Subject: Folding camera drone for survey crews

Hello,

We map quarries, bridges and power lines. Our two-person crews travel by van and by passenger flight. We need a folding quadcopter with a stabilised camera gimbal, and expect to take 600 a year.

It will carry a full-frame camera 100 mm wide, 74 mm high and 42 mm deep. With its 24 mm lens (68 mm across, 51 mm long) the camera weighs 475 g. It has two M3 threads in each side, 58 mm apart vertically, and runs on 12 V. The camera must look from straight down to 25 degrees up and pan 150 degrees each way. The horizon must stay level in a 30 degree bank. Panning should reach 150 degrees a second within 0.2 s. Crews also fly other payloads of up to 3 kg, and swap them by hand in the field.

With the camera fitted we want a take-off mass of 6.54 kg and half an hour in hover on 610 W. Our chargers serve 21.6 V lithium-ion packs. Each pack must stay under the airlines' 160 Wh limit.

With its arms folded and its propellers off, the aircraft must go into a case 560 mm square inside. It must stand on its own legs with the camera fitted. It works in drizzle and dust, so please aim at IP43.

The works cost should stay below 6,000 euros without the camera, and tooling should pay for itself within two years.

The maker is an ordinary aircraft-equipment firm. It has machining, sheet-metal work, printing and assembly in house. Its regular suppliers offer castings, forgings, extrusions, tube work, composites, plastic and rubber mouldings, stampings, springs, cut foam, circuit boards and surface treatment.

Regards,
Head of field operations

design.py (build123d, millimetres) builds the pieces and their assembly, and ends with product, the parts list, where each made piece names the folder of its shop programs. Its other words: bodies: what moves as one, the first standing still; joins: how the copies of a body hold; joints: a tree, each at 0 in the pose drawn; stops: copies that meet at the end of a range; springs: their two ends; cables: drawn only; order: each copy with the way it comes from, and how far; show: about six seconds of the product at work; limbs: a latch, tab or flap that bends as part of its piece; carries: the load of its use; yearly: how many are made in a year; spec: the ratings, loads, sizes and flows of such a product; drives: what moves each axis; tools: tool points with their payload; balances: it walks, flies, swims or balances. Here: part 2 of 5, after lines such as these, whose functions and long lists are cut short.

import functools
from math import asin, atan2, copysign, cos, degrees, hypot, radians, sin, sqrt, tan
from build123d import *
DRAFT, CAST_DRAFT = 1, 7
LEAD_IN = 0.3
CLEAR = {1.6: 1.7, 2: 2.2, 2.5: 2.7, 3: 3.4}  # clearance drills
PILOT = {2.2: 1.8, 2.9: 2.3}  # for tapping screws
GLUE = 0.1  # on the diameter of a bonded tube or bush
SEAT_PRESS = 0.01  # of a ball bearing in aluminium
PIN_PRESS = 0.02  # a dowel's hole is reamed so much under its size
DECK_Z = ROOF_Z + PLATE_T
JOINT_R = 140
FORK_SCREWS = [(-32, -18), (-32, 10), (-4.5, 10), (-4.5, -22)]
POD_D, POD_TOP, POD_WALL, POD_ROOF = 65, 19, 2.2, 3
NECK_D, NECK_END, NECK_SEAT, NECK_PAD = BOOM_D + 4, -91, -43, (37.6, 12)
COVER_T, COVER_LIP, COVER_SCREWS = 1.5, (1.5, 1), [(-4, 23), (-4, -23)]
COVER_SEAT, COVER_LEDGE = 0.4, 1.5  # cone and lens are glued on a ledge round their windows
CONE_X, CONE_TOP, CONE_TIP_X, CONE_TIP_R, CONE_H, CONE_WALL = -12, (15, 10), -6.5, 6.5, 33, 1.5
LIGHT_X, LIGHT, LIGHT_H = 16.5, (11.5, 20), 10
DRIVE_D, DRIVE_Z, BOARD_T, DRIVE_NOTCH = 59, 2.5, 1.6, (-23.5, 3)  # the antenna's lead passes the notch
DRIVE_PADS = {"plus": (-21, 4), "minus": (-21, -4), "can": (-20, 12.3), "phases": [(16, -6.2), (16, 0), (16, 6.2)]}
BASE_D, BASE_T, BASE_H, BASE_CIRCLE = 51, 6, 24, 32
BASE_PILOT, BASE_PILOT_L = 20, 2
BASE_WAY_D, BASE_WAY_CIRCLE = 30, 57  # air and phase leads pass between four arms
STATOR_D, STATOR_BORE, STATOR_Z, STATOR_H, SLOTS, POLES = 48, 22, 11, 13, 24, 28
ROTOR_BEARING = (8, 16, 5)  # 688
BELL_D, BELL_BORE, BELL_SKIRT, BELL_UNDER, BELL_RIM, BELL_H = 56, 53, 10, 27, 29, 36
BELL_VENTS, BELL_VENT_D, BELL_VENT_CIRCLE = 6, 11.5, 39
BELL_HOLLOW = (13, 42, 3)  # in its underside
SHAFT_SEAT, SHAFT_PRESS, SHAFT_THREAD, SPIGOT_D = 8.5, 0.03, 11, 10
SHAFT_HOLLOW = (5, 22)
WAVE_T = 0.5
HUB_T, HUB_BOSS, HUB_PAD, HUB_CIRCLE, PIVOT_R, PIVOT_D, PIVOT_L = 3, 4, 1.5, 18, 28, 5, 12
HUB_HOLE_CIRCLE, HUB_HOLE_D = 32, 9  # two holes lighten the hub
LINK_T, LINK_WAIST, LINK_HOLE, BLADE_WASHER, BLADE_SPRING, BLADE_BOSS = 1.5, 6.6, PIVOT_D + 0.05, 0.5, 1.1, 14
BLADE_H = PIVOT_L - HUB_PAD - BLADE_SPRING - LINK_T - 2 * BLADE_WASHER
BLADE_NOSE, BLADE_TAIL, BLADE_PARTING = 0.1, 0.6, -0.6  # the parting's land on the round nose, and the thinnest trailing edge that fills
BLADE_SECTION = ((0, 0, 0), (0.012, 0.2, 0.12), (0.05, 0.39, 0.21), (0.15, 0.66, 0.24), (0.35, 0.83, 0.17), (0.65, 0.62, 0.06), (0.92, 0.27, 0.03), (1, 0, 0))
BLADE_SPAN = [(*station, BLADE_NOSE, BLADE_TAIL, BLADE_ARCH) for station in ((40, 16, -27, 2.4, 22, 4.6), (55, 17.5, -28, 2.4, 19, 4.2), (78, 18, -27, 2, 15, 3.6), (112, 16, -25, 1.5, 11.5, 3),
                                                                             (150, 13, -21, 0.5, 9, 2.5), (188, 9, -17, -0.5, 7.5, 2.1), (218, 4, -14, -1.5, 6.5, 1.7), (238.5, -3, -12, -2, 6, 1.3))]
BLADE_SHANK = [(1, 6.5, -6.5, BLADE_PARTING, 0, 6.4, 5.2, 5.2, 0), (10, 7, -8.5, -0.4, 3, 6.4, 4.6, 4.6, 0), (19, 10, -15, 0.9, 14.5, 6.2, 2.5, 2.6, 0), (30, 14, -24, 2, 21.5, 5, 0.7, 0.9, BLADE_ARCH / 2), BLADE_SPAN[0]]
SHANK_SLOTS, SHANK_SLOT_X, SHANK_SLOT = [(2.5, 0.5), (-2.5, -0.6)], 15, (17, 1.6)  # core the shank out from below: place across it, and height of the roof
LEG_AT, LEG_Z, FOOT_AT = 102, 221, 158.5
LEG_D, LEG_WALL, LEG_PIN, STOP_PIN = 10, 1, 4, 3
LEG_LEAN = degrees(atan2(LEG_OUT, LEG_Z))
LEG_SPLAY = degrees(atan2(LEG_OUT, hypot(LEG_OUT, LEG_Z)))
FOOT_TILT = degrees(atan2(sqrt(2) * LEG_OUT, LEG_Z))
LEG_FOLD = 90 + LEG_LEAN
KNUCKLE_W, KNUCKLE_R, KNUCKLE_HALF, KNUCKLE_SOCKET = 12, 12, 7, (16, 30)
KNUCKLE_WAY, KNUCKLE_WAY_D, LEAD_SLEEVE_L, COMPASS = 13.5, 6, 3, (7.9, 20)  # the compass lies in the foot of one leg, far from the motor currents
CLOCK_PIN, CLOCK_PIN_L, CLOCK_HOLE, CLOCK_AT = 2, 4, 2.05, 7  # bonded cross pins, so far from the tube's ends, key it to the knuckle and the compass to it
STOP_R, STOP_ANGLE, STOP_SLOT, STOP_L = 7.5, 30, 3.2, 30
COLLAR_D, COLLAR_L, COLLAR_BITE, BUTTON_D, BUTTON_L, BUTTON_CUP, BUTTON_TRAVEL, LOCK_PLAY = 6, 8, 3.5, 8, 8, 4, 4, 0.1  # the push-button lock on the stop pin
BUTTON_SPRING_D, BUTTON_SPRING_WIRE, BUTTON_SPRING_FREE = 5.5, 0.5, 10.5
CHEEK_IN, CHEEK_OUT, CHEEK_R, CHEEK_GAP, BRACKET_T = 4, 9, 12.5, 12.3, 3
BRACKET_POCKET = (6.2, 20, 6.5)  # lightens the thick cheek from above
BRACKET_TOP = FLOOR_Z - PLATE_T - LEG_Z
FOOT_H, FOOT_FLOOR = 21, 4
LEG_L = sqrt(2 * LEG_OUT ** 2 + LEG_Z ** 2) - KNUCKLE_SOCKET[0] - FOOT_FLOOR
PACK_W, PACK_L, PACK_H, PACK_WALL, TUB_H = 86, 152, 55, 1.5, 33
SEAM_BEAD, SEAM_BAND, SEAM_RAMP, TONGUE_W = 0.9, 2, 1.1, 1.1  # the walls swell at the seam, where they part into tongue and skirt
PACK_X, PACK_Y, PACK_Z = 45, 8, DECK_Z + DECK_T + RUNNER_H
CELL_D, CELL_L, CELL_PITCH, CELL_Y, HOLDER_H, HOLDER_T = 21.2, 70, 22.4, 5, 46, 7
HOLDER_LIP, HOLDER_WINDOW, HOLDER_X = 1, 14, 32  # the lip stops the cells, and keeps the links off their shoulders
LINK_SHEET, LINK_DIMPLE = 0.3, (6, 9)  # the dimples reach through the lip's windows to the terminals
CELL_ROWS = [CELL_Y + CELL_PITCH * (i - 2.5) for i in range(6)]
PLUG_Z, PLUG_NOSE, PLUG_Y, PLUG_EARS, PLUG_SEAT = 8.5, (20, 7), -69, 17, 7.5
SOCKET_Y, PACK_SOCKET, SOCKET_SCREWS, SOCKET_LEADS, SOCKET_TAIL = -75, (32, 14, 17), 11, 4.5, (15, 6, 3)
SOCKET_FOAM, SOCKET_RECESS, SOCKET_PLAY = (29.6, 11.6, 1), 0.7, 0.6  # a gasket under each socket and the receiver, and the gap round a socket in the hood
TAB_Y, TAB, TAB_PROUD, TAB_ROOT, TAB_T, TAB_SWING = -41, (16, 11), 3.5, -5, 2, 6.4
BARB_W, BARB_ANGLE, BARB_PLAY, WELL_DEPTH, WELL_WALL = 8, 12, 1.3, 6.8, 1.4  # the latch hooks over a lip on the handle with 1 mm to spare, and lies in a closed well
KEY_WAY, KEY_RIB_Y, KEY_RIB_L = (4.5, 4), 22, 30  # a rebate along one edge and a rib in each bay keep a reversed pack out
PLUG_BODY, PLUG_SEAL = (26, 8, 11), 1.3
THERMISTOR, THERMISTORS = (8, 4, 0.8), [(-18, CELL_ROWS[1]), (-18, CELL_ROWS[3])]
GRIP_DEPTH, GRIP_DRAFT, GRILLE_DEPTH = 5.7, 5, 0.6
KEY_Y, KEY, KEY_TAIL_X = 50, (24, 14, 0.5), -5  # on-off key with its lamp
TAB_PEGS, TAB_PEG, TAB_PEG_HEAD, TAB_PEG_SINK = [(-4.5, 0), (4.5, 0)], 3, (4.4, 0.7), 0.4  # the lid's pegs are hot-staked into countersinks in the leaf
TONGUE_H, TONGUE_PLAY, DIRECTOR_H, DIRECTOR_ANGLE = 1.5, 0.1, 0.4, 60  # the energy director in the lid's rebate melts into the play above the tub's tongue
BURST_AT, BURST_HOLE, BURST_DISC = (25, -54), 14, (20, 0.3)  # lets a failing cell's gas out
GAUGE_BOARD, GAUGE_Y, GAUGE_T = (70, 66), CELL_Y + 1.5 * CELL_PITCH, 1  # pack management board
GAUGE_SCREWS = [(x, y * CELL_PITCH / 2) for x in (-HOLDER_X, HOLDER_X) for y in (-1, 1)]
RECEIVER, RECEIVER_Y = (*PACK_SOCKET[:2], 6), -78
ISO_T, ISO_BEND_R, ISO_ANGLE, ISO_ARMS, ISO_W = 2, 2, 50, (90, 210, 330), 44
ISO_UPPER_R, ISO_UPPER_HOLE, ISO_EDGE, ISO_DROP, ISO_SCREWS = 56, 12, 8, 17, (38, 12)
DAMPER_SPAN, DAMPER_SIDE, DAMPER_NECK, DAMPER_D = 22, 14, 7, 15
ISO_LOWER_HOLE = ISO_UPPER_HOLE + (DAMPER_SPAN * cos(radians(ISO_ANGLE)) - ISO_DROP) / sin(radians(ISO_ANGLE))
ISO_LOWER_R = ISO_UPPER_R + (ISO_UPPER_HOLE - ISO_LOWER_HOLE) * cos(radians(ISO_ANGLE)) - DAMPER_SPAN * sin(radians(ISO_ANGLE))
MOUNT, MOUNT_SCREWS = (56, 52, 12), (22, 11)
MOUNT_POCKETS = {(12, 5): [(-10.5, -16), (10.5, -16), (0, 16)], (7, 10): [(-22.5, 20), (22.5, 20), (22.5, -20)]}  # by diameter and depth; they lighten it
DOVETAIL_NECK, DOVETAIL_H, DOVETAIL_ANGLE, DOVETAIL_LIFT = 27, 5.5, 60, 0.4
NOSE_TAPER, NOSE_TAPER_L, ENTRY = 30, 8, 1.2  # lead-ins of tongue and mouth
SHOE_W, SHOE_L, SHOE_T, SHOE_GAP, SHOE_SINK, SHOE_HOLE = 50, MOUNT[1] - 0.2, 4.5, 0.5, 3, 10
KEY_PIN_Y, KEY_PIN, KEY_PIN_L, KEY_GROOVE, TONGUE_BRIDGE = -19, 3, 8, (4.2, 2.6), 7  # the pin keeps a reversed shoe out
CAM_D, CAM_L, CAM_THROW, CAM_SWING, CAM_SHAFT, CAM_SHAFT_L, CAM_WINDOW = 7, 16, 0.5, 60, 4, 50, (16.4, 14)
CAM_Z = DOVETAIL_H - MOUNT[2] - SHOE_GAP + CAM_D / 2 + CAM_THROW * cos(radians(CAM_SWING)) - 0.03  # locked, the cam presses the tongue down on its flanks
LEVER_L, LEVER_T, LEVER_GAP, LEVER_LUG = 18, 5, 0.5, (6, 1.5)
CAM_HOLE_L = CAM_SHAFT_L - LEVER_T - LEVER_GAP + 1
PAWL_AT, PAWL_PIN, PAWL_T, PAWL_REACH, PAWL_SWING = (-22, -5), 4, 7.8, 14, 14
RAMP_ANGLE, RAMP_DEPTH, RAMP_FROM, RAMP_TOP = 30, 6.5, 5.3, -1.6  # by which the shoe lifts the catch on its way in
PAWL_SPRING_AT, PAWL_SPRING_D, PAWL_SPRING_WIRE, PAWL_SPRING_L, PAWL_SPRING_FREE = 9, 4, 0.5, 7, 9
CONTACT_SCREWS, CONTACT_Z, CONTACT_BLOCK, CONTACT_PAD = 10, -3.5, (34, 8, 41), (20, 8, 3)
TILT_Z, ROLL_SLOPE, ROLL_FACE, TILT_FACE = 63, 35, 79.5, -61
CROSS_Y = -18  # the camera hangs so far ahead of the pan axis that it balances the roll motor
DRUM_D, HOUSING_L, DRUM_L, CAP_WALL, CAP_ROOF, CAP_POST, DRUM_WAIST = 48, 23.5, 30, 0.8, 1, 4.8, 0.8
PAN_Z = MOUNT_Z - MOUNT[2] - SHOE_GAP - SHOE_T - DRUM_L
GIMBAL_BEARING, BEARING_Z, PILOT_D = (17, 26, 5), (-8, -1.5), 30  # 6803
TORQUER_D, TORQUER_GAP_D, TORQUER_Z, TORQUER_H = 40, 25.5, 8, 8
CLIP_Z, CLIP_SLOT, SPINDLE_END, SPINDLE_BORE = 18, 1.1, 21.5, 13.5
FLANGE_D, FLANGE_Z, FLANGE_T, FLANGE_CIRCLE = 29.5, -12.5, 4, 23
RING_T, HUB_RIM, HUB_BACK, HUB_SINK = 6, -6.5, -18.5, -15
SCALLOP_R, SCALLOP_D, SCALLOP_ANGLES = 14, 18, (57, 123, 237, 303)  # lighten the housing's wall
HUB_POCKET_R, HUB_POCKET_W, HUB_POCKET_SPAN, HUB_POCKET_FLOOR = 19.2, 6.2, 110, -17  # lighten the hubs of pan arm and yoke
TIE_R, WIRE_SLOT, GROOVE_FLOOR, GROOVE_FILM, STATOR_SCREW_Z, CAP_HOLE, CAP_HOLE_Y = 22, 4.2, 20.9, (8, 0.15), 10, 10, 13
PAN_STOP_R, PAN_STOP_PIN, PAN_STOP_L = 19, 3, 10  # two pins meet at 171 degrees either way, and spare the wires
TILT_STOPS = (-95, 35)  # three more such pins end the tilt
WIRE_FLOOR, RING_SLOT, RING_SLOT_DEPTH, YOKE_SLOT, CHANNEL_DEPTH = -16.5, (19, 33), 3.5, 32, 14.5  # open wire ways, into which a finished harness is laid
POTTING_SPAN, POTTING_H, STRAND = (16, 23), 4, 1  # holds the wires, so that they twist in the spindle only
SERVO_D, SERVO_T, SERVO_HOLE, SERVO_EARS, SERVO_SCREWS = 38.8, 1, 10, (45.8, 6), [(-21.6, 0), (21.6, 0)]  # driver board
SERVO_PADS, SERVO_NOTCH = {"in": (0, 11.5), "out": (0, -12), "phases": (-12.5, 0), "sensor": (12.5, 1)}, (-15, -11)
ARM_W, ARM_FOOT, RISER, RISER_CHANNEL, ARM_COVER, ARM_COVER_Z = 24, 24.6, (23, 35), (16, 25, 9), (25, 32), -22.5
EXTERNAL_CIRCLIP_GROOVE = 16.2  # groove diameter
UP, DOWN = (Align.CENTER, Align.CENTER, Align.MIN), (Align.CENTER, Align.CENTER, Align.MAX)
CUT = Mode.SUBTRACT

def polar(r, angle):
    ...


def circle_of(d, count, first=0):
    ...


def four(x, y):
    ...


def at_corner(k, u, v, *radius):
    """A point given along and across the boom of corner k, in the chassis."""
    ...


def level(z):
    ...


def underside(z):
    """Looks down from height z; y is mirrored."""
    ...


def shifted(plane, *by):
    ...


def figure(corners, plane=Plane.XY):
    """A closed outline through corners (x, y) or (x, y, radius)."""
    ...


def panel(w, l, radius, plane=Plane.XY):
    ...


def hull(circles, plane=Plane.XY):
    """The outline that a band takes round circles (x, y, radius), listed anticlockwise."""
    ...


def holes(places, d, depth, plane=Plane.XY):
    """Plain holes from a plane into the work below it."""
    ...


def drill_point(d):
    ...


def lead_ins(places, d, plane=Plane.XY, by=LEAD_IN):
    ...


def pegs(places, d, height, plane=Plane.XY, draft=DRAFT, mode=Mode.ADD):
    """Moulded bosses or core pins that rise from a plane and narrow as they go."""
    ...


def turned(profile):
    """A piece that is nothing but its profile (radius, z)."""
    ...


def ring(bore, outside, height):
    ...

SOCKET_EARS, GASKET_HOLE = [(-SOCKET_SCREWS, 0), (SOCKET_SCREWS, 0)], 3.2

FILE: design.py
def cover_openings():
    """Seats and windows for cone and lens, and the screw holes, all cored from outside."""
    with BuildPart() as openings:
        for x, (a, b) in ((CONE_X, CONE_TOP), (LIGHT_X, LIGHT)):
            for grow, depth in ((GLUE / 2, COVER_SEAT), (-COVER_LEDGE, COVER_T)):
                for z, out in ((0, grow + depth * tan(radians(CAST_DRAFT))), (depth, grow)):
                    with BuildSketch(level(z - COVER_T)), Locations((x, 0)):
                        Ellipse(a + out, b + out)
                loft()
        pegs(COVER_SCREWS, 3.2, COVER_T + DRIVE_Z, level(-COVER_T), 4.6)
    return openings.part


def make_pod_cover():
    """Die-cast: it is the drive's heat sink, in the rotor's wash."""
    inside, (wide, high), slope = POD_D / 2 - POD_WALL, COVER_LIP, tan(radians(CAST_DRAFT))
    with BuildPart() as cover:
        pegs([(0, 0)], POD_D, COVER_T, underside(0), CAST_DRAFT)
        extrude(panel(POD_D, NECK_PAD[0] + 0.6, 1, Plane((-POD_D / 2, 0, 0))), -COVER_T, taper=-CAST_DRAFT, mode=CUT)  # round the neck
        pegs([(0, 0)], 2 * inside, COVER_T, underside(0), CAST_DRAFT)
        revolve(figure([(inside, 0), (inside - high * slope, high), (inside - wide + high * slope, high), (inside - wide, 0)], Plane.XZ), Axis.Z)  # centring lip
        pegs(COVER_SCREWS, 6, DRIVE_Z, draft=CAST_DRAFT)
        add(cover_openings(), mode=CUT)
    return cover.part


def light_body(inset):
    with BuildPart() as dome:
        for depth, shrink in ((0, 0), (0.5, 1.5), (1, 5)):
            with BuildSketch(level(-depth * (LIGHT_H - inset))):
                Ellipse(LIGHT[0] - shrink - inset, LIGHT[1] - shrink - inset)
        loft()
    return dome.part


def make_light_lens():
    with BuildPart() as lens:
        add(light_body(0))
        add(light_body(1.4), mode=CUT)
    return lens.part


def make_drive_board():
    with BuildPart() as board:
        with BuildSketch():
            Circle(DRIVE_D / 2)
            with Locations((DRIVE_NOTCH[0] - 5, 0)):
                SlotCenterToCenter(10, DRIVE_NOTCH[1], mode=CUT)
        extrude(amount=BOARD_T)
        top = level(BOARD_T)
        holes(COVER_SCREWS, 2.4, BOARD_T, top)
        holes([DRIVE_PADS["plus"], DRIVE_PADS["minus"]], 2.5, BOARD_T, top)
        holes(DRIVE_PADS["phases"], 2.15, BOARD_T, top)
    return board.part


# ---------------------------------------------------------------- rotor motor and propeller

def base_profile():
    seat, wide, c = (ROTOR_BEARING[1] - SEAT_PRESS) / 2, ROTOR_BEARING[2], LEAD_IN
    neck, pilot, foot = (STATOR_BORE - 0.04) / 2, (BASE_PILOT - 0.2) / 2, -BASE_PILOT_L
    return [(seat + c, foot), (pilot - c, foot), (pilot, foot + c), (pilot, 0), (BASE_D / 2 - 2.5, 0), (BASE_D / 2, BASE_T - 2), (BASE_D / 2, BASE_T), (neck + 2, BASE_T), (neck + 2, STATOR_Z), (neck, STATOR_Z), (neck, BASE_H - c), (neck - c, BASE_H),
            (seat + c, BASE_H), (seat, BASE_H - c), (seat, BASE_H - wide), (seat - 1, BASE_H - wide), (seat - 1, wide), (seat, wide), (seat, foot + c)]


def make_motor_base():
    with BuildPart() as base:
        revolve(figure(base_profile(), Plane.XZ), Axis.Z)
        holes(circle_of(BASE_WAY_CIRCLE, 4), BASE_WAY_D, BASE_T, level(BASE_T))
        holes(circle_of(BASE_CIRCLE, 4, 45), 3, BASE_T, level(BASE_T))
    return base.part


def bell_profile():
    bore, spigot, foot = SHAFT_SEAT / 2, (BELL_BORE - 0.05) / 2, BASE_H + WAVE_T
    return [(bore, foot), (5.25, foot), (5.25, BELL_UNDER), (spigot - LEAD_IN, BELL_UNDER), (spigot, BELL_UNDER + LEAD_IN), (spigot, BELL_RIM), (BELL_D / 2, BELL_RIM), (BELL_D / 2, BELL_RIM + 1.2),
            (13.5, BELL_H - 2), (13, BELL_H), (bore + LEAD_IN, BELL_H), (bore, BELL_H - LEAD_IN)]


def make_motor_bell():
    with BuildPart() as bell:
        revolve(figure(bell_profile(), Plane.XZ), Axis.Z)
        add(ring(*BELL_HOLLOW).moved(Pos(0, 0, BELL_UNDER)), mode=CUT)
        holes(circle_of(BELL_VENT_CIRCLE, BELL_VENTS), BELL_VENT_D, BELL_H, level(BELL_H))
        holes(circle_of(HUB_CIRCLE, 4, 45), 3, BELL_H, level(BELL_H))
    return bell.part


def motor_shaft_profile():
    """The bearings slide on, and a weak retaining compound sets while the wave washer preloads them."""
    journal, seat, head, top, c = (ROTOR_BEARING[0] - 0.02) / 2, (SHAFT_SEAT + SHAFT_PRESS) / 2, (SPIGOT_D - 0.04) / 2, BELL_H + HUB_T, LEAD_IN
    return [(0, 0), (journal - c, 0), (journal, c), (journal, BASE_H + 1), (seat, BASE_H + 2), (seat, BELL_H), (head, BELL_H), (head, top - c), (head - c, top), (0, top)]


def make_motor_shaft():
    with BuildPart() as shaft:
        revolve(figure(motor_shaft_profile(), Plane.XZ), Axis.Z)
        holes([(0, 0)], 4, SHAFT_THREAD, underside(0))
        holes([(0, 0)], *SHAFT_HOLLOW, level(BELL_H + HUB_T))
    return shaft.part


def stack(bore, outside, height, slots, mouth_r):
    with BuildPart() as laminations:
        add(ring(bore, outside, height))
        with PolarLocations(mouth_r, slots):
            Box(2.4, 1.2, height, align=UP, mode=CUT)  # slot mouths
    return laminations.part


def coil_ends(inner, outer, height, overhang, slots):
    with BuildPart() as windings:
        with BuildSketch() as coils:
            Circle(outer)
            Circle(inner, mode=CUT)
            with PolarLocations((inner + outer) / 2, slots):
                Rectangle(outer - inner + 1, 0.8, mode=CUT)
        extrude(coils.sketch, -overhang)
        extrude(coils.sketch.moved(Pos(0, 0, height)), overhang)
    return windings.part


def make_stator():
    return stack(STATOR_BORE, STATOR_D, STATOR_H, SLOTS, STATOR_D / 2)


def make_stator_windings():
    return coil_ends(15, STATOR_D / 2 - 1.3, STATOR_H, 2.5, SLOTS)


def make_magnet_ring():
    with BuildPart() as rotor:
        add(ring(BELL_BORE, BELL_D, BELL_RIM - BELL_SKIRT))
        with Locations(level(0.5)), PolarLocations(STATOR_D / 2 + 0.4, POLES):
            Box(2.4, 4.4, STATOR_H + 1, align=(Align.MIN, Align.CENTER, Align.MIN))
    return rotor.part


def make_hub():
    pivots = circle_of(2 * PIVOT_R, 2)
    with BuildPart() as hub:
        extrude(hull([(PIVOT_R, 0, 7), (0, 0, 14), (-PIVOT_R, 0, 7), (0, 0, 14)]), HUB_T)
        with Locations(*pivots):
            Cylinder(4.5, HUB_BOSS, align=DOWN)  # more thread for the blade screws
        top = level(HUB_T)
        with Locations(top), Locations(*pivots):
            Cylinder(6, HUB_PAD, align=UP)
        holes(pivots, PIVOT_D, HUB_PAD, top.offset(HUB_PAD))  # the screws' shoulders stand in these
        holes(pivots, 4, HUB_T + HUB_BOSS, top)
        holes([(0, 0)], SPIGOT_D, HUB_T, top)
        holes(circle_of(HUB_CIRCLE, 4, 45), CLEAR[3], HUB_T, top)
        holes(circle_of(HUB_HOLE_CIRCLE, 2), HUB_HOLE_D, HUB_T, top)
    return hub.part


def link_blank():
    """Its waist lets a key reach the four hub screws."""
    with BuildPart() as blank:
        with BuildSketch() as outline:
            Rectangle(2 * PIVOT_R, LINK_WAIST)
            with Locations(*circle_of(2 * PIVOT_R, 2)):
                Circle(BLADE_BOSS / 2 - 0.5)
            fillet([v for v in outline.vertices() if abs(v.X) < PIVOT_R and abs(abs(v.Y) - LINK_WAIST / 2) < 0.01], 10)
        extrude(amount=LINK_T)
    return blank.part


def make_hub_link():
    """Fits the two blade screws closely, and so takes half of the blades' pull."""
    with BuildPart() as link:
        add(link_blank())
        holes(circle_of(2 * PIVOT_R, 2), LINK_HOLE, LINK_T, level(LINK_T))
        lead_ins(circle_of(2 * PIVOT_R, 2), LINK_HOLE, level(LINK_T))
    return link.part


def on_chord(share, lead, trail, high, pitch, arch):
    """A point of a section's bowed chord."""
    back = share * (lead - trail)
    return lead - back, high - back * tan(radians(pitch)) + 4 * arch * back * (1 - share)


def aerofoil(x, lead, trail, high, pitch, thick, nose, tail, arch):
    """A cambered section with a round nose. Toward the boss its lands grow, and its belly flattens."""
    def point(share, side, full):
        y, z = on_chord(share, lead, trail, high, pitch, arch)
        return y, z + side * ((nose + share * (tail - nose)) / 2 + full * (thick - (nose + tail) / 2))
    belly = 1 - nose / thick
    back = [point(share, 1, above + (1 - belly) * below) for share, above, below in BLADE_SECTION]
    face = [point(share, -1, belly * below) for share, above, below in BLADE_SECTION]
    with BuildSketch(Plane.YZ.offset(x)) as section:
        with BuildLine():
            Spline(back)
            Line(back[-1], face[-1])
            Spline(face[::-1])
            Line(face[0], back[0])
        make_face()
    return section.sketch


def shank_slots(hand=1):
    with BuildPart() as slots:
        for y, roof in SHANK_SLOTS:
            with BuildSketch(Plane((SHANK_SLOT_X, hand * y, roof))):
                SlotOverall(*SHANK_SLOT)
            extrude(amount=-BLADE_H, taper=-DRAFT)
    return slots.part


@functools.cache
def make_blade():
    """For the rotors that turn anticlockwise seen from above. The shank bears 21 MPa in hover and 39 at full speed."""
    with BuildPart() as blade:
        for stations in (BLADE_SHANK, BLADE_SPAN):
            loft([aerofoil(*station) for station in stations])
        pegs([(0, 0)], BLADE_BOSS, BLADE_H / 2 - BLADE_PARTING, level(BLADE_PARTING))
        pegs([(0, 0)], BLADE_BOSS, BLADE_H / 2 + BLADE_PARTING, underside(BLADE_PARTING))
        holes([(0, 0)], PIVOT_D + 0.2, BLADE_H, level(BLADE_H / 2))
        add(shank_slots(), mode=CUT)
    return blade.part


def make_clockwise_blade():
    with BuildPart() as blade:
        add(mirror(make_blade(), Plane.XZ, mode=Mode.PRIVATE))
    return blade.part


# ---------------------------------------------------------------- legs

BRACKET_SCREWS = [tuple(c - LEG_AT for c in at_corner(0, JOINT_R + x, y)) for x, y in FORK_SCREWS[2:]]
STOP_AT, LEAD_OUT, CLOCK_IN = polar(STOP_R, STOP_ANGLE), polar(KNUCKLE_WAY, LEG_SPLAY - 90), polar(KNUCKLE_SOCKET[0] + CLOCK_AT, LEG_SPLAY - 90)
BRACKET_IN, BRACKET_OUT = -CHEEK_GAP / 2 - CHEEK_IN, CHEEK_GAP / 2 + CHEEK_OUT
LOCK_SEATS = [polar(STOP_R, STOP_ANGLE - LEG_LEAN + turn) for turn in (0, LEG_FOLD)]
COLLAR_X = COLLAR_BITE - KNUCKLE_W / 2 - COLLAR_L
BUTTON_X = COLLAR_X + STOP_L - BUTTON_L
BUTTON_FLOOR = BUTTON_X - BUTTON_TRAVEL


def make_leg_bracket():
    """About the leg's pin, which lies along x."""
    with BuildPart() as bracket:
        with BuildSketch(Plane.YZ.offset(BRACKET_IN)):
            Circle(CHEEK_R)
            Rectangle(2 * CHEEK_R, BRACKET_TOP, align=(Align.CENTER, Align.MIN))
        extrude(amount=BRACKET_OUT - BRACKET_IN)
        Box(CHEEK_GAP, 2 * CHEEK_R + 2, 2 * (BRACKET_TOP - BRACKET_T), mode=CUT)
        extrude(figure([(-18, CHEEK_R, 3), (-18, -6, 4), (3, -27, 4), (BRACKET_OUT, -27, 4), (BRACKET_OUT, CHEEK_R)], level(BRACKET_TOP)), -BRACKET_T)
        holes(BRACKET_SCREWS, CLEAR[3], BRACKET_T, level(BRACKET_TOP))
        extrude(panel(*BRACKET_POCKET[:2], 2.6, Plane((BRACKET_OUT - CHEEK_OUT / 2, 0, BRACKET_TOP))), -BRACKET_POCKET[2], mode=CUT)
        face = Plane.YZ.offset(BRACKET_OUT)
        holes([(0, 0)], LEG_PIN - PIN_PRESS, BRACKET_OUT - BRACKET_IN, face)
        lead_ins([(0, 0)], LEG_PIN - PIN_PRESS, face)
        holes([STOP_AT], BUTTON_D, BRACKET_OUT - BUTTON_FLOOR, face)
        holes([STOP_AT], STOP_PIN + LOCK_PLAY, CHEEK_OUT, face)
        holes([STOP_AT], COLLAR_D, CHEEK_IN, Plane.YZ.offset(-CHEEK_GAP / 2))
    return bracket.part


def make_leg_knuckle():
    """About its pin. The lock's collar drops into a seat at either end of the slot; the spur outboard is the grip by which the leg is folded."""
    half, (deep, mouth) = KNUCKLE_W / 2, KNUCKLE_SOCKET
    along, across = Vector(polar(1, LEG_SPLAY - 90)), Vector(polar(1, LEG_SPLAY))
    spare = degrees((STOP_SLOT - STOP_PIN) / 2 / STOP_R)
    stop_track = Edge.make_circle(STOP_R, start_angle=STOP_ANGLE - LEG_LEAN + spare, end_angle=STOP_ANGLE - LEG_LEAN + LEG_FOLD - spare)
    spur, heel = along * mouth + across * 14.5, along * mouth - across * 7
    with BuildPart() as knuckle:
        with BuildSketch(Plane.YZ) as side:
            Circle(KNUCKLE_R)
            Rectangle(2 * KNUCKLE_HALF, 2 * mouth, align=(Align.CENTER, Align.MAX))
            fillet([v for v in side.vertices() if abs(abs(v.X) - KNUCKLE_HALF) < 0.01 and v.Y > -KNUCKLE_R], 3.2)
        extrude(amount=mouth, both=True)
        extrude(figure([(-half, KNUCKLE_R + 1), (-half, -12, 8), (heel.X, heel.Y), (spur.X, spur.Y, 1), (12, -CHEEK_R - 0.5), (half, -CHEEK_R - 0.5), (half, KNUCKLE_R + 1)], Plane.XZ), KNUCKLE_R + 1, both=True, mode=Mode.INTERSECT)
        face, end = Plane.YZ.offset(half), Plane((along.X * mouth, 0, along.Y * mouth), z_dir=(along.X, 0, along.Y))
        holes([(0, 0)], LEG_PIN + 0.05, KNUCKLE_W, face)
        with BuildSketch(face):  # the stop pin runs from end to end of this slot
            SlotArc(stop_track, STOP_SLOT)
        extrude(amount=-KNUCKLE_W, mode=CUT)
        holes(LOCK_SEATS, COLLAR_D, COLLAR_BITE, Plane.YZ.offset(COLLAR_BITE - half))
        holes([LEAD_OUT], KNUCKLE_WAY_D, KNUCKLE_R + 3, Plane.XZ.offset(KNUCKLE_R))  # vents the glue, and lets a lead out of the leg
        holes([CLOCK_IN], CLOCK_HOLE, KNUCKLE_HALF, Plane.XZ.offset(KNUCKLE_HALF))
        holes([(0, 0)], LEG_D + GLUE, mouth - deep, end)
        with Locations(end.offset(deep - mouth)):
            Cone(0, (LEG_D + GLUE) / 2, drill_point(LEG_D + GLUE), align=DOWN, mode=CUT)
    return knuckle.part


def collar_profile():
    bore, r, c = (STOP_PIN - PIN_PRESS) / 2, (COLLAR_D - LOCK_PLAY) / 2, LEAD_IN
    return [(bore, 0), (r, 0), (r, COLLAR_L - c), (r - c, COLLAR_L), (bore, COLLAR_L)]


def make_lock_collar():
    return turned(collar_profile())


def button_profile():
    bore, cup, r = (STOP_PIN - PIN_PRESS) / 2, BUTTON_SPRING_D / 2 + 0.25, (BUTTON_D - 2 * LOCK_PLAY) / 2
    return [(cup, 0), (r - LEAD_IN, 0), (r, LEAD_IN), (r, BUTTON_L), (bore, BUTTON_L), (bore, BUTTON_CUP), (cup, BUTTON_CUP)]


def make_lock_button():
    return turned(button_profile())


def make_button_spring():
    return ring(BUTTON_SPRING_D - 2 * BUTTON_SPRING_WIRE, BUTTON_SPRING_D, BUTTON_TRAVEL + BUTTON_CUP)


CLOCK_HOLES = (CLOCK_AT, LEG_L - CLOCK_AT)


def make_leg():
    """Both ends are alike."""
    with BuildPart() as leg:
        add(ring(LEG_D - 2 * LEG_WALL, LEG_D, LEG_L))
        holes([(0, z) for z in CLOCK_HOLES], CLOCK_HOLE, LEG_D / 2, Plane.XZ.offset(LEG_D / 2))
    return leg.part


def make_compass():
    """Its key hole lies along one of its axes."""
    with BuildPart() as probe:
        add(dowel(*COMPASS))
        holes([(0, CLOCK_AT)], CLOCK_PIN, CLOCK_PIN_L, Plane.XZ.offset(LEG_D / 2 - 0.2))
    return probe.part


SOLE = Plane((0, 0, 0), (0, 1, 0), (sin(radians(FOOT_TILT)), 0, cos(radians(FOOT_TILT))))


def make_foot():
    """Along its leg; the sole lies level."""
    with BuildPart() as foot:
        revolve(figure([(0, -7), (14, -7), (7, 8, 10), (6.2, FOOT_H), (LEG_D / 2, FOOT_H), (LEG_D / 2, FOOT_FLOOR), (0, FOOT_FLOOR)], Plane.XZ), Axis.Z)
        split(bisect_by=SOLE)
    return foot.part


# ---------------------------------------------------------------- battery pack

def pack_outline(inset, z=TUB_H):
    return panel(PACK_W - 2 * inset, PACK_L - 2 * inset, 5 - inset, level(z))


def pack_half(inset, height):
    """From the seam up (the lid) or down (the tub)."""
    way = 1 if height > 0 else -1
    with BuildPart() as half:
        extrude(pack_outline(inset), height - way * inset, taper=DRAFT)
        fillet(half.edges().group_by(Axis.Z)[-1 if height > 0 else 0], (3 if height > 0 else 2.5) - inset)
        if not inset:
            extrude(pack_outline(-SEAM_BEAD), way * SEAM_BAND)
            extrude(pack_outline(-SEAM_BEAD, TUB_H + way * SEAM_BAND), way * SEAM_RAMP, taper=40)
    return half.part


def pack_tongue(play, height=TONGUE_H):
    """With play: the lid's rebate."""
    with BuildPart() as tongue:
        extrude(pack_outline(PACK_WALL - TONGUE_W - play), height)
        extrude(pack_outline(PACK_WALL + 2 * play), height, mode=CUT)
    return tongue.part


PLUG_SCREWS = [(x, PLUG_Y) for x in (-PLUG_EARS, PLUG_EARS)]


def tub_windows():
    """The plug's window, and a grille whose holes are blind, so that the cells stay dry."""
    front = Plane.XZ.offset(PACK_L / 2)
    with BuildPart() as windows:
        extrude(panel(PLUG_NOSE[0] + 0.6, PLUG_NOSE[1] + 0.6, 1, shifted(front, 0, PLUG_Z, 0)), 3, both=True)
        for count, z in ((14, 24), (13, 28.5)):
            with Locations(shifted(front, 0, z, -GRILLE_DEPTH)), GridLocations(5, 0, count, 1):
                Cylinder(1.6, 3 + GRILLE_DEPTH, align=UP)
    return windows.part


def tub_body(inset):
    wall, roof = KEY_WAY[0] - PACK_W / 2 + inset, KEY_WAY[1] + inset
    with BuildPart() as body:
        add(pack_half(inset, -TUB_H))
        extrude(figure([(-PACK_W, 0), (wall + roof * tan(radians(DRAFT)), 0), (wall, roof, 0.5 + inset), (-PACK_W, roof)], Plane.XZ), PACK_L, both=True, mode=CUT)
    return body.part


def make_pack_tub():
    with BuildPart() as tub:
        add(tub_body(0))
        add(tub_body(PACK_WALL), mode=CUT)
        add(pack_tongue(0))
        pegs(PLUG_SCREWS, 5, PLUG_SEAT - PACK_WALL, level(PACK_WALL))
        holes(PLUG_SCREWS, PILOT[2.2], PLUG_SEAT - PACK_WALL, level(PLUG_SEAT))
        add(tub_windows(), mode=CUT)
    return tub.part


LEAF_W, LEAF_FRONT, LEAF_BACK = TAB[0] + 2, TAB_Y - TAB[1] / 2 - 1, TAB_ROOT + 10


def latch_well(out):
    """Shallow under the leaf's root, and deep where it bends."""
    with BuildPart() as well:
        for back, depth in ((LEAF_BACK, TAB_T), (TAB_ROOT - 0.4, WELL_DEPTH)):
            extrude(panel(LEAF_W + 0.8 + 2 * out, back - LEAF_FRONT + 0.8 + 2 * out, 1.2 + out, Plane((0, (LEAF_FRONT + back) / 2, PACK_H))), -depth - out, taper=DRAFT)
    return well.part


def lid_room():
    with BuildPart() as room:
        add(pack_half(PACK_WALL, PACK_H - TUB_H))
        for z, width, depth in ((TUB_H + 3.5, 59, 7.3), (PACK_H, 70, 7.8)):  # the wall steps in behind the finger grip
            with BuildSketch(Plane((0, -PACK_L / 2, z))):
                Rectangle(width, 2 * depth)
        loft(mode=CUT)
        add(latch_well(WELL_WALL), mode=CUT)
        extrude(panel(KEY[0] + 3, KEY[1] + 3, 3.5, Plane((0, KEY_Y, PACK_H))), -KEY[2] - PACK_WALL, mode=CUT)  # the roof keeps its thickness under key and disc
        holes([BURST_AT], BURST_DISC[0] + 3, BURST_DISC[1] + PACK_WALL, level(PACK_H))
    return room.part


def finger_grip():
    return figure([(-28, 38, 2), (28, 38, 2), (32, 51.5, 2), (-32, 51.5, 2)], Plane.XZ.offset(PACK_L / 2))


def staked_pegs(face, play=0):
    """With play: their holes in the leaf."""
    (head, high), sunk = TAB_PEG_HEAD, face.offset(-TAB_PEG_SINK)
    with BuildPart() as shanks:
        with Locations(sunk), Locations(*TAB_PEGS):
            Cylinder((TAB_PEG + play) / 2, TAB_T - TAB_PEG_SINK, align=DOWN)
            Cone((TAB_PEG + play) / 2, (head + play) / 2, high, align=DOWN)
            if play:
                Cylinder((head + play) / 2, TAB_PEG_SINK, align=UP)
    return shanks.part

def lid_rebate(moulded):
    """As moulded it is deeper by the play, and an energy director runs all round in it."""
    depth, half = TONGUE_H + TONGUE_PLAY * moulded, DIRECTOR_H * tan(radians(DIRECTOR_ANGLE / 2))
    seam = pack_outline(PACK_WALL - TONGUE_W / 2, TUB_H + depth).wire()
    with BuildPart() as rebate:
        add(pack_tongue(TONGUE_PLAY, depth))
        if moulded:
            sweep(figure([(-half, 0), (0, -DIRECTOR_H), (half, 0)], Plane(seam @ 0, Vector(0, 0, 1).cross(seam % 0), seam % 0)), seam, mode=CUT)
    return rebate.part


def make_pack_lid(moulded=False):
    """Once its pegs are staked and its seam is welded, or as it leaves the mould."""
    with BuildPart() as lid:
        add(pack_half(0, PACK_H - TUB_H))
        add(lid_room(), mode=CUT)
        add(lid_rebate(moulded), mode=CUT)
        extrude(finger_grip(), -GRIP_DEPTH, taper=GRIP_DRAFT, mode=CUT)
        add(latch_well(0), mode=CUT)
        extrude(panel(KEY[0] + 0.4, KEY[1] + 0.4, 2.2, Plane((0, KEY_Y, PACK_H))), -KEY[2], mode=CUT)
        extrude(panel(2, 6, 0.9, Plane((KEY_TAIL_X, KEY_Y, PACK_H))), -KEY[2] - PACK_WALL, mode=CUT)  # for the key's tail
        holes([BURST_AT], BURST_DISC[0] + 0.4, BURST_DISC[1], level(PACK_H))
        holes([BURST_AT], BURST_HOLE, BURST_DISC[1] + PACK_WALL, level(PACK_H))
        if moulded:
            pegs(TAB_PEGS, TAB_PEG, TAB_T, level(PACK_H - TAB_T), DRAFT / 2)
        else:
            add(staked_pegs(level(PACK_H)))
    return lid.part


def barb_window():
    """The way of the core that forms the barb's underside."""
    with BuildPart() as window:
        with Locations((0, TAB_Y + TAB[1] / 2, -TAB_T)):
            Box(BARB_W, 1.2, TAB_T + TAB_PROUD, align=(Align.CENTER, Align.MIN, Align.MIN))
    return window.part


def make_pack_latch():
    """A leaf, flush with the lid. Its tab springs up ahead of the handle, and a ramp takes it under the handle on the way in."""
    w, l = TAB
    heel = TAB_Y + l / 2
    with BuildPart() as latch:
        extrude(panel(w, l, 1, Plane((0, TAB_Y, 0))), TAB_PROUD, taper=DRAFT)
        split(bisect_by=Plane((0, TAB_Y - l / 2, 0), (1, 0, 0), (0, -sin(radians(30)), cos(radians(30)))), keep=Keep.BOTTOM)
        extrude(panel(LEAF_W, LEAF_BACK - LEAF_FRONT, 1, Plane((0, (LEAF_FRONT + LEAF_BACK) / 2, 0))), -TAB_T)
        add(barb_window(), mode=CUT)
        extrude(figure([(heel - 1, 0), (heel, 0), (heel + TAB_PROUD * tan(radians(BARB_ANGLE)), TAB_PROUD), (heel - 1, TAB_PROUD)], Plane.YZ), BARB_W / 2, both=True)
        extrude(panel(w - 4, l - 5.5, 1, Plane((0, TAB_Y + 0.8, -TAB_T))), TAB_T, taper=DRAFT, mode=CUT)
        add(staked_pegs(Plane.XY, TONGUE_PLAY), mode=CUT)
    return latch.part


def make_pack_board():
    with BuildPart() as board:
        extrude(panel(*GAUGE_BOARD, 2), GAUGE_T)
        holes(GAUGE_SCREWS, 2.4, GAUGE_T, level(GAUGE_T))
    return board.part


def make_cell():
    with BuildPart() as cell:
        Cylinder(CELL_D / 2, CELL_L)
    return cell.part


def make_cell_holder():
    """Origin where the cells' ends lie on its lip."""
    outside = Plane.YZ.offset(HOLDER_LIP)
    cells = [(y - CELL_Y, layer * CELL_PITCH / 2) for y in CELL_ROWS for layer in (-1, 1)]
    with BuildPart() as holder:
        extrude(panel(6 * CELL_PITCH + 1.2, HOLDER_H, 3, outside), -HOLDER_T)
        holes(cells, CELL_D, HOLDER_T, Plane.YZ)
        holes(cells, HOLDER_WINDOW, HOLDER_LIP, outside)
        holes([(HOLDER_X - CELL_L / 2, i * CELL_PITCH) for i in (-2, -1, 1, 2)], PILOT[2.2], 6, level(HOLDER_H / 2))
    return holder.part


def make_cell_strip(columns=2):
    """It lies outside the holder's lip; origin between the terminals that its dimples are welded to."""
    (floor, mouth), outside = LINK_DIMPLE, Plane.YZ.offset(HOLDER_LIP)
    with BuildPart() as strip:
        with BuildSketch(outside):
            RectangleRounded((columns - 1) * CELL_PITCH + 10, CELL_PITCH + 10, 2)
            if columns > 1:
                Rectangle(CELL_PITCH - 10, CELL_PITCH - 10, mode=CUT)
        extrude(amount=LINK_SHEET)
        for x, mode in ((0, Mode.ADD), (LINK_SHEET, CUT)):
            with Locations(Plane.YZ.offset(x)), GridLocations(CELL_PITCH, CELL_PITCH, columns, 2):
                Cone((floor - x) / 2, (mouth - x) / 2, HOLDER_LIP, align=UP, mode=mode)
    return strip.part


def make_pack_plug():
    """Origin between its screws, on the tub's bosses."""
    with BuildPart() as plug:
        with Locations((0, 0, PLUG_Z - PLUG_SEAT)):
            Box(*PLUG_BODY)
        extrude(panel(2 * PLUG_EARS + 6, 6, 2.5), 1.5)
        extrude(panel(*PLUG_NOSE, 1, Plane((0, 0, PLUG_Z - PLUG_SEAT), (1, 0, 0), (0, -1, 0))), PACK_Y + PLUG_Y - SOCKET_Y + 1)
        holes([(-PLUG_EARS, 0), (PLUG_EARS, 0)], 2.4, 1.5, level(1.5))
    return plug.part


def make_plug_seal():
    """Drawn free; the plug squeezes it against the tub's wall."""
    with BuildPart() as seal:
        extrude(panel(PLUG_BODY[0], PLUG_BODY[2], 1), PLUG_SEAL)
        extrude(panel(*PLUG_NOSE, 1), PLUG_SEAL, mode=CUT)
    return seal.part


def make_thermistor():
    """A film that lies on the crown of a cell."""
    with BuildPart() as film:
        Box(*THERMISTOR[:2], 2 * THERMISTOR[2])
        with Locations((0, 0, -CELL_D / 2)):
            Cylinder(CELL_D / 2, THERMISTOR[0], rotation=(0, 90, 0), mode=CUT)
    return film.part


def gasket_recess():
    return panel(SOCKET_FOAM[0] + 0.4, SOCKET_FOAM[1] + 0.4, 1)


def make_receiver():
    with BuildPart() as receiver:
        add(module(RECEIVER, SOCKET_EARS))
        extrude(gasket_recess(), SOCKET_RECESS, mode=CUT)
    return receiver.part


def make_pack_socket():
    with BuildPart() as socket:
        Box(*PACK_SOCKET, align=UP)
        extrude(gasket_recess(), SOCKET_RECESS, mode=CUT)
        with BuildSketch(level(SOCKET_RECESS)):
            SlotOverall(SOCKET_TAIL[0] - 0.4, SOCKET_TAIL[1] - 0.4)
        extrude(amount=-SOCKET_TAIL[2] - SOCKET_RECESS)  # insulates the leads through the plate
        extrude(panel(PLUG_NOSE[0] + 0.2, PLUG_NOSE[1] + 0.2, 1, Plane((0, -1, PACK_Z - DECK_Z + PLUG_Z), (1, 0, 0), (0, 1, 0))), 10, mode=CUT)
        holes(SOCKET_EARS, 3, 6, underside(0))
    return socket.part


# ---------------------------------------------------------------- isolator and mount

def tab_plane(arm, start):
    """The outer face of an isolator plate's tab, from the end of its bend."""
    outer = ISO_BEND_R + ISO_T
    return Plane(Rot(0, 0, arm) * Pos(start, 0, -outer) * Rot(0, ISO_ANGLE, 0) * Pos(0, 0, outer))


def isolator_plate(start, hole):
    """A three-armed plate whose tabs bend down; each tab takes two dampers."""
    half = ISO_W / 2
    with BuildPart() as plate:
        extrude(figure([tuple(Vector(start, y).rotate(Axis.Z, arm))[:2] for arm in ISO_ARMS for y in (-half, half)]), -ISO_T)
        for arm in ISO_ARMS:
            frame = Plane(Rot(0, 0, arm) * Pos(start, 0, 0))
            edge = figure([(-half, 0), (-half, -ISO_T), (half, -ISO_T), (half, 0)], Plane(frame.origin, frame.y_dir, frame.x_dir))
            revolve(edge, Axis(frame.origin - Vector(0, 0, ISO_BEND_R + ISO_T), frame.y_dir), ISO_ANGLE)
            tab = tab_plane(arm, start)
            extrude(figure([(0, -half), (hole + ISO_EDGE, -half, 7), (hole + ISO_EDGE, half, 7), (0, half)], tab), -ISO_T)
            holes([(hole, -DAMPER_SIDE), (hole, DAMPER_SIDE)], DAMPER_NECK, ISO_T, tab)
    return plate.part


ISO_UPPER_HOLES = {64: [(0, 0)], CLEAR[3]: four(*ISO_SCREWS)}
LEASH_AT = (31, 8)
ISO_LOWER_HOLES = {30: [(0, 0)], CLEAR[3]: four(*MOUNT_SCREWS), 2.5: [LEASH_AT]}


def make_isolator_top():
    with BuildPart() as plate:
        add(isolator_plate(ISO_UPPER_R, ISO_UPPER_HOLE))
        for d, places in ISO_UPPER_HOLES.items():
            holes(places, d, ISO_T)
    return plate.part


def make_isolator_bottom():
    with BuildPart() as plate:
        add(isolator_plate(ISO_LOWER_R, ISO_LOWER_HOLE))
        for d, places in ISO_LOWER_HOLES.items():
            holes(places, d, ISO_T)
    return plate.part


def make_damper():
    """Silicone of 50 Shore A, which the rated 3 kg stretch by 0.8 mm; a head at each end buttons through the plate."""
    neck, free = DAMPER_NECK / 2, DAMPER_SPAN - ISO_T
    end = [(0, -ISO_T - 2.5), (neck, -ISO_T - 2.5), (neck + 1.6, -ISO_T - 0.6), (neck + 1.6, -ISO_T), (neck, -ISO_T), (neck, 0), (6.5, 0), (6.5, 1.5), (4.8, 3.5, 1.5)]
    return turned(end + [(DAMPER_D / 2 + 0.5, free / 2, 8)] + [(r, free - z, *radius) for r, z, *radius in reversed(end)])


def dovetail(base, high):
    """The 60 degree section, its neck at height base."""
    neck = DOVETAIL_NECK / 2
    wide = neck + high / tan(radians(DOVETAIL_ANGLE))
    return figure([(-neck, base), (neck, base), (wide, base + high), (-wide, base + high)], Plane.XZ)


def make_mount():
    w, l, h = MOUNT
    with BuildPart() as mount:
        extrude(panel(w, l, 2), -h)
        extrude(dovetail(-h - SHOE_GAP, DOVETAIL_H + DOVETAIL_LIFT), l, both=True, mode=CUT)
        extrude(figure([(-l / 2, ENTRY - h), (-l / 2, -h), (ENTRY - l / 2, -h)], Plane.YZ), w, both=True, mode=CUT)
        extrude(panel(*CAM_WINDOW, 3.1), -h, mode=CUT)
        holes([(0, CAM_Z)], CAM_SHAFT + 0.1, CAM_HOLE_L, Plane((-w / 2, 0, 0), (0, -1, 0), (-1, 0, 0)))
        holes([(0, KEY_PIN_Y)], KEY_PIN - PIN_PRESS, h)
        lead_ins([(0, KEY_PIN_Y)], KEY_PIN - PIN_PRESS)
        holes(four(*MOUNT_SCREWS), 3, h)
        for (d, depth), places in MOUNT_POCKETS.items():
            holes(places, d, depth)
        holes([PAWL_AT], 3, 10, Plane.XZ.offset(l / 2))
        holes([(x, -CONTACT_Z) for x in (-CONTACT_SCREWS, CONTACT_SCREWS)], 2.5, 8, Plane((0, l / 2, 0), (1, 0, 0), (0, 1, 0)))
    return mount.part


TIES = [polar(TIE_R, angle) for angle in (30, 150, 210, 330)]
PAD_Y = MOUNT[1] / 2 - CONTACT_PAD[1] / 2
PAD_SCREWS = [(-7, PAD_Y), (7, PAD_Y)]


def make_shoe():
    top, crest, nose = level(SHOE_T), SHOE_T + DOVETAIL_H, SHOE_L / 2
    wide, way = DOVETAIL_NECK / 2 + DOVETAIL_H / tan(radians(DOVETAIL_ANGLE)), CONTACT_PAD[0] + 1
    with BuildPart() as shoe:
        extrude(panel(SHOE_W, SHOE_L, 8), SHOE_T)
        extrude(dovetail(SHOE_T, DOVETAIL_H), nose, both=True)
        for side in (-1, 1):
            extrude(figure([(side * wide, nose - NOSE_TAPER_L), (side * wide, nose), (side * (wide - NOSE_TAPER_L * tan(radians(NOSE_TAPER))), nose)], top), DOVETAIL_H, mode=CUT)
        extrude(figure([(nose, crest - ENTRY), (nose, crest), (nose - ENTRY, crest)], Plane.YZ), SHOE_W, both=True, mode=CUT)
        for start, end in ((TONGUE_BRIDGE, SHOE_L), (KEY_PIN_Y - KEY_PIN, -TONGUE_BRIDGE)):  # for the contacts and their wires, and for the key pin
            extrude(panel(way, end - start, 4, shifted(top, 0, (start + end) / 2, 0)), DOVETAIL_H, mode=CUT)
        with Locations((0, 0, crest)):
            Box(KEY_GROOVE[0], 2 * TONGUE_BRIDGE, KEY_GROOVE[1], align=DOWN, mode=CUT)
        holes(TIES, CLEAR[2], SHOE_T, top)
        holes(TIES, 4.2, SHOE_SINK, top)
        holes([(0, CAP_HOLE_Y)], SHOE_HOLE, SHOE_T, top)
        holes(PAD_SCREWS, 2, SHOE_T, top)
    return shoe.part


def make_lock_lever():
    """It hangs down when locked; opened rearward, its lug ends on the isolator's plate."""
    reach, r = LEVER_LUG
    lug = Vector(CAM_Z + r, reach).rotate(Axis.Z, -CAM_SWING)
    with BuildPart() as lever:
        extrude(hull([(0, 0, 3.1), (LEVER_L, 0, 2.5), (lug.X, lug.Y, r)]), LEVER_T)
        holes([(0, 0)], CAM_SHAFT - PIN_PRESS, LEVER_T, level(LEVER_T))
        lead_ins([(0, 0)], CAM_SHAFT - PIN_PRESS, level(LEVER_T))
    return lever.part


def make_lock_cam():
    with BuildPart() as cam:
        Cylinder(CAM_D / 2, CAM_L, align=DOWN)
        holes([(-CAM_THROW, 0)], CAM_SHAFT - PIN_PRESS, CAM_L)
        lead_ins([(-CAM_THROW, 0)], CAM_SHAFT - PIN_PRESS)
    return cam.part


PAWL_TOP = -PAWL_AT[1]
PAWL_BACK = (PAWL_TOP - PAWL_REACH * sin(radians(PAWL_SWING))) / cos(radians(PAWL_SWING))
RAMP_R = RAMP_DEPTH * tan(radians(RAMP_ANGLE))
RAMP_Y = RAMP_TOP - RAMP_R


def make_safety_catch():
    """Its nose drops before the shoe's tongue, and its tail is pressed to lift it. At either end its back lies on the isolator's plate."""
    tip = PAWL_T - RAMP_DEPTH
    with BuildPart() as catch:
        extrude(figure([(-6, PAWL_TOP, 1), (0, PAWL_TOP, 2), (5.5, PAWL_BACK, 3.2), (PAWL_REACH, PAWL_BACK), (PAWL_REACH - 0.8, -4.9), (4.6, -2.75, 3.2), (2, -4.5), (-7, -6.5, 3.2),
                        (-7, -17, 1.5), (-11, -17, 1.5), (-11, -8, 2), (-6, -3, 3.2)]), PAWL_T)
        with Locations((RAMP_FROM, RAMP_Y, tip)):
            Cone(0, RAMP_R, RAMP_DEPTH, align=UP, mode=CUT)
        extrude(figure([(RAMP_Y, tip), (RAMP_TOP, PAWL_T), (RAMP_Y - RAMP_R, PAWL_T)], Plane.YZ.offset(RAMP_FROM)), PAWL_REACH, mode=CUT)
        holes([(0, 0)], PAWL_PIN + 0.05, PAWL_T, level(PAWL_T))
        holes([(0, 0)], PAWL_SPRING_D + 0.3, PAWL_SPRING_L, Plane((PAWL_SPRING_AT, PAWL_TOP, PAWL_T / 2), z_dir=(0, 1, 0)))
    return catch.part


def make_catch_spring():
    return ring(PAWL_SPRING_D - 2 * PAWL_SPRING_WIRE, PAWL_SPRING_D, PAWL_SPRING_L)


def make_mount_contacts():
    """Forty sprung contacts; the harness enters its tail from the side."""
    w, t, h = CONTACT_BLOCK
    with BuildPart() as block:
        extrude(figure([(-w / 2, 0), (-w / 2, -h, 4), (w / 2, -h, 4), (w / 2, 0)], Plane.XZ), -t)
        holes([(x, -CONTACT_Z) for x in (-CONTACT_SCREWS, CONTACT_SCREWS)], CLEAR[2.5], t, Plane((0, t, 0), (1, 0, 0), (0, 1, 0)))
    return block.part


def make_shoe_contacts():
    with BuildPart() as pad:
        Box(*CONTACT_PAD, align=UP)
        holes([(x, 0) for x, y in PAD_SCREWS], CLEAR[2], CONTACT_PAD[2], level(CONTACT_PAD[2]))
    return pad.part


# ---------------------------------------------------------------- gimbal

FLANGE_SCREWS, ROLL_SCREWS = circle_of(FLANGE_CIRCLE, 3, 270), circle_of(FLANGE_CIRCLE, 3)
SCALLOPS, SCALLOP_FLOOR = [polar(SCALLOP_R, angle) for angle in SCALLOP_ANGLES], BEARING_Z[1] + GIMBAL_BEARING[2]


def housing_profile():
    seat, wide, c = (GIMBAL_BEARING[1] - SEAT_PRESS) / 2, GIMBAL_BEARING[2], LEAD_IN
    (front, rear), bore, pilot = BEARING_Z, (TORQUER_D + 0.05) / 2, (PILOT_D - 0.04) / 2
    return [(seat + c, front), (pilot - c, front), (pilot, front + c), (pilot, 0), (DRUM_D / 2, 0), (DRUM_D / 2, HOUSING_L), (bore + c, HOUSING_L), (bore, HOUSING_L - c), (bore, TORQUER_Z),
            (bore - 1.2, TORQUER_Z), (bore - 1.2, rear + wide), (seat + c, rear + wide), (seat, rear + wide - c), (seat, rear), (seat - 1, rear), (seat - 1, front + wide), (seat, front + wide), (seat, front + c)]


def make_gimbal_housing():
    """The harness lies in a groove along its outside."""
    top = level(HOUSING_L)
    with BuildPart() as housing:
        revolve(figure(housing_profile(), Plane.XZ), Axis.Z)
        holes(SCALLOPS, SCALLOP_D, HOUSING_L - SCALLOP_FLOOR, top)
        holes(TIES, CLEAR[2], HOUSING_L, top)
        holes(SERVO_SCREWS, 1.6, 4, top)
        with Locations((0, GROOVE_FLOOR, 0)):
            Box(WIRE_SLOT, DRUM_D, HOUSING_L, align=(Align.CENTER, Align.MIN, Align.MIN), mode=CUT)
        holes([(0, STATOR_SCREW_Z)], 2.5, 5, Plane.XZ.offset(DRUM_D / 2))
    return housing.part


def make_groove_film():
    width, thick = GROOVE_FILM
    with BuildPart() as film:
        add(ring(DRUM_D, DRUM_D + 2 * thick, HOUSING_L))
        Box(width, DRUM_D, HOUSING_L, align=(Align.CENTER, Align.MIN, Align.MIN), mode=Mode.INTERSECT)
    return film.part


def spindle_profile(groove=True):
    """Bearings and rotor slide on, and are bonded while the wave washer preloads them."""
    bore, journal, flange, c = SPINDLE_BORE / 2, (GIMBAL_BEARING[0] - 0.03) / 2, (FLANGE_D - 0.04) / 2, LEAD_IN
    floor = EXTERNAL_CIRCLIP_GROOVE / 2
    clip = [(journal, CLIP_Z), (floor, CLIP_Z), (floor, CLIP_Z + CLIP_SLOT), (journal, CLIP_Z + CLIP_SLOT)] if groove else []
    return [(bore, FLANGE_Z), (flange - c, FLANGE_Z), (flange, FLANGE_Z + c), (flange, FLANGE_Z + FLANGE_T), (journal + 1.2, FLANGE_Z + FLANGE_T), (journal + 1.2, BEARING_Z[0]), (journal, BEARING_Z[0]),
            *clip, (journal, SPINDLE_END - c), (journal - c, SPINDLE_END), (bore, SPINDLE_END)]


def make_gimbal_spindle():
    with BuildPart() as spindle:
        revolve(figure(spindle_profile(), Plane.XZ), Axis.Z)
        holes(FLANGE_SCREWS, 2.5, FLANGE_T, level(FLANGE_Z + FLANGE_T))
    return spindle.part


def make_gimbal_cap():
    with BuildPart() as cap:
        with Locations(level(HOUSING_L)):
            Cylinder(DRUM_D / 2, DRUM_L - HOUSING_L, align=UP)
        with BuildSketch(level(HOUSING_L)) as hollow:
            Circle(DRUM_D / 2 - CAP_WALL)
            with Locations(*TIES):
                Circle(CAP_POST / 2, mode=CUT)
            fillet([v for v in hollow.vertices() if 1 < abs(v.Y) and hypot(v.X, v.Y) > TIE_R], 2.1)
        extrude(amount=DRUM_L - HOUSING_L - CAP_ROOF, mode=CUT)
        holes(TIES, CLEAR[2], DRUM_L, level(DRUM_L))
        holes([(0, CAP_HOLE_Y)], CAP_HOLE, CAP_ROOF, level(DRUM_L))
    return cap.part


def make_gimbal_board():
    """Its two ears lie on the housing's rim; the phase leads come up through a notch."""
    with BuildPart() as board:
        with BuildSketch() as outline:
            Circle(SERVO_D / 2)
            Rectangle(*SERVO_EARS)
            fillet([v for v in outline.vertices() if abs(abs(v.Y) - SERVO_EARS[1] / 2) < 0.01], 1.1)
            with Locations(*[(x + (2 if x > 0 else -2), y) for x, y in SERVO_SCREWS]):
                SlotCenterToCenter(4, CLEAR[1.6], mode=CUT)
            with Locations(SERVO_NOTCH):
                Circle(2.2, mode=CUT)
            Circle(SERVO_HOLE / 2, mode=CUT)
        extrude(amount=SERVO_T)
    return board.part


def make_torquer_stack():
    return stack(TORQUER_GAP_D, TORQUER_D, TORQUER_H, 12, TORQUER_GAP_D / 2)


def make_torquer_windings():
    return coil_ends(TORQUER_GAP_D / 2 + 1.3, TORQUER_D / 2 - 1.5, TORQUER_H, 3.6, 12)


def make_torquer_rotor():
    return stack(GIMBAL_BEARING[0], TORQUER_GAP_D - 0.8, TORQUER_H + 4, 14, TORQUER_GAP_D / 2)


def wire_slot(face, start, end, floor):
    with BuildSketch(shifted(face, 0, (start + end) / 2, floor)) as slot:
        SlotOverall(end - start, WIRE_SLOT, rotation=90)
    return slot.sketch


def cut_ring(face):
    """The seat of a module's housing, whose face lies on the given plane: a pilot bore and four threads."""
    holes([(0, 0)], PILOT_D, RING_T, face)
    lead_ins([(0, 0)], PILOT_D, face)
    holes(TIES, 2, RING_T, face)


def cut_hub(face, screws=FLANGE_SCREWS, back=HUB_BACK, well=WIRE_FLOOR):
    """The hollow that hides a module's flange, with its pilot, three sunk screws and a well for the wires."""
    rim = face.offset(HUB_RIM)
    holes([(0, 0)], DRUM_D - 3, HUB_RIM - FLANGE_Z - 1, rim)
    holes([(0, 0)], FLANGE_D, HUB_RIM - FLANGE_Z, rim)
    lead_ins([(0, 0)], FLANGE_D, face.offset(FLANGE_Z + 1))
    holes([(0, 0)], SPINDLE_BORE, HUB_RIM - well, rim)
    holes(screws, CLEAR[2.5], HUB_RIM - back, rim)
    holes(screws, 5, HUB_SINK - back, face.offset(HUB_SINK))


def hub_pockets(face):
    with BuildSketch(face.offset(HUB_POCKET_FLOOR)) as pockets:
        for side in (90, 270):
            SlotArc(Edge.make_circle(HUB_POCKET_R, start_angle=side - HUB_POCKET_SPAN / 2, end_angle=side + HUB_POCKET_SPAN / 2), HUB_POCKET_W, rotation=90)
    return pockets.sketch


def stop_seats(places, plane, depth):
    holes(places, PAN_STOP_PIN - PIN_PRESS, depth, plane)
    lead_ins(places, PAN_STOP_PIN - PIN_PRESS, plane)


def make_pan_ring():
    with BuildPart() as nut:
        Cylinder(DRUM_D / 2, RING_T, align=DOWN)
        chamfer(nut.edges().filter_by(GeomType.CIRCLE), DRUM_WAIST)
        cut_ring(Plane.XY)
        stop_seats([(0, PAN_STOP_R)], Plane.XY, RING_T)
    return nut.part


def wire_potting(start, end, under=POTTING_H / 2, over=POTTING_H / 2):
    """A bead round the harness, where it leaves a hub."""
    with BuildPart() as bead:
        with BuildSketch(Plane.XZ.offset(-start)):
            with Locations((0, (over - under) / 2)):
                Rectangle(WIRE_SLOT, under + over)
            Rectangle(3 * STRAND + 0.1, 2 * STRAND + 0.1, mode=CUT)
        extrude(amount=start - end)
    return bead.part


YOKE_IN_ARM = Pos(0, CROSS_Y, TILT_Z - PAN_Z) * Rot(ROLL_SLOPE, 0, 0)
ROLL_SEAT = Plane((0, ROLL_FACE, 0), (-1, 0, 0), (0, 1, 0))  # in the yoke's frame, as are the next two
ROLL_HUB = Plane((0, ROLL_FACE, 0), (0, 0, -1), (0, 1, 0))
TILT_SEAT = Plane((TILT_FACE, 0, 0), (0, 0, 1), (-1, 0, 0))
ARM_SEAT = Plane(YOKE_IN_ARM * Location(ROLL_SEAT))
ARM_BACK = Plane((0, RISER[1], ARM_COVER_Z), (-1, 0, 0), (0, 1, 0))
ARM_SCREWS = [(x, 0) for x in (2 - ARM_W / 2, ARM_W / 2 - 2)]
ARM_SLOT = RISER[1] + WIRE_SLOT
TILT_PIN_ANGLE, PIN_TO_PIN = 270, 2 * degrees(asin(PAN_STOP_PIN / 2 / PAN_STOP_R))
YOKE_STOP = polar(PAN_STOP_R, TILT_PIN_ANGLE)
CRADLE_STOPS = [polar(PAN_STOP_R, TILT_PIN_ANGLE - ROLL_SLOPE - end + side * PIN_TO_PIN) for end, side in zip(TILT_STOPS, (1, -1))]
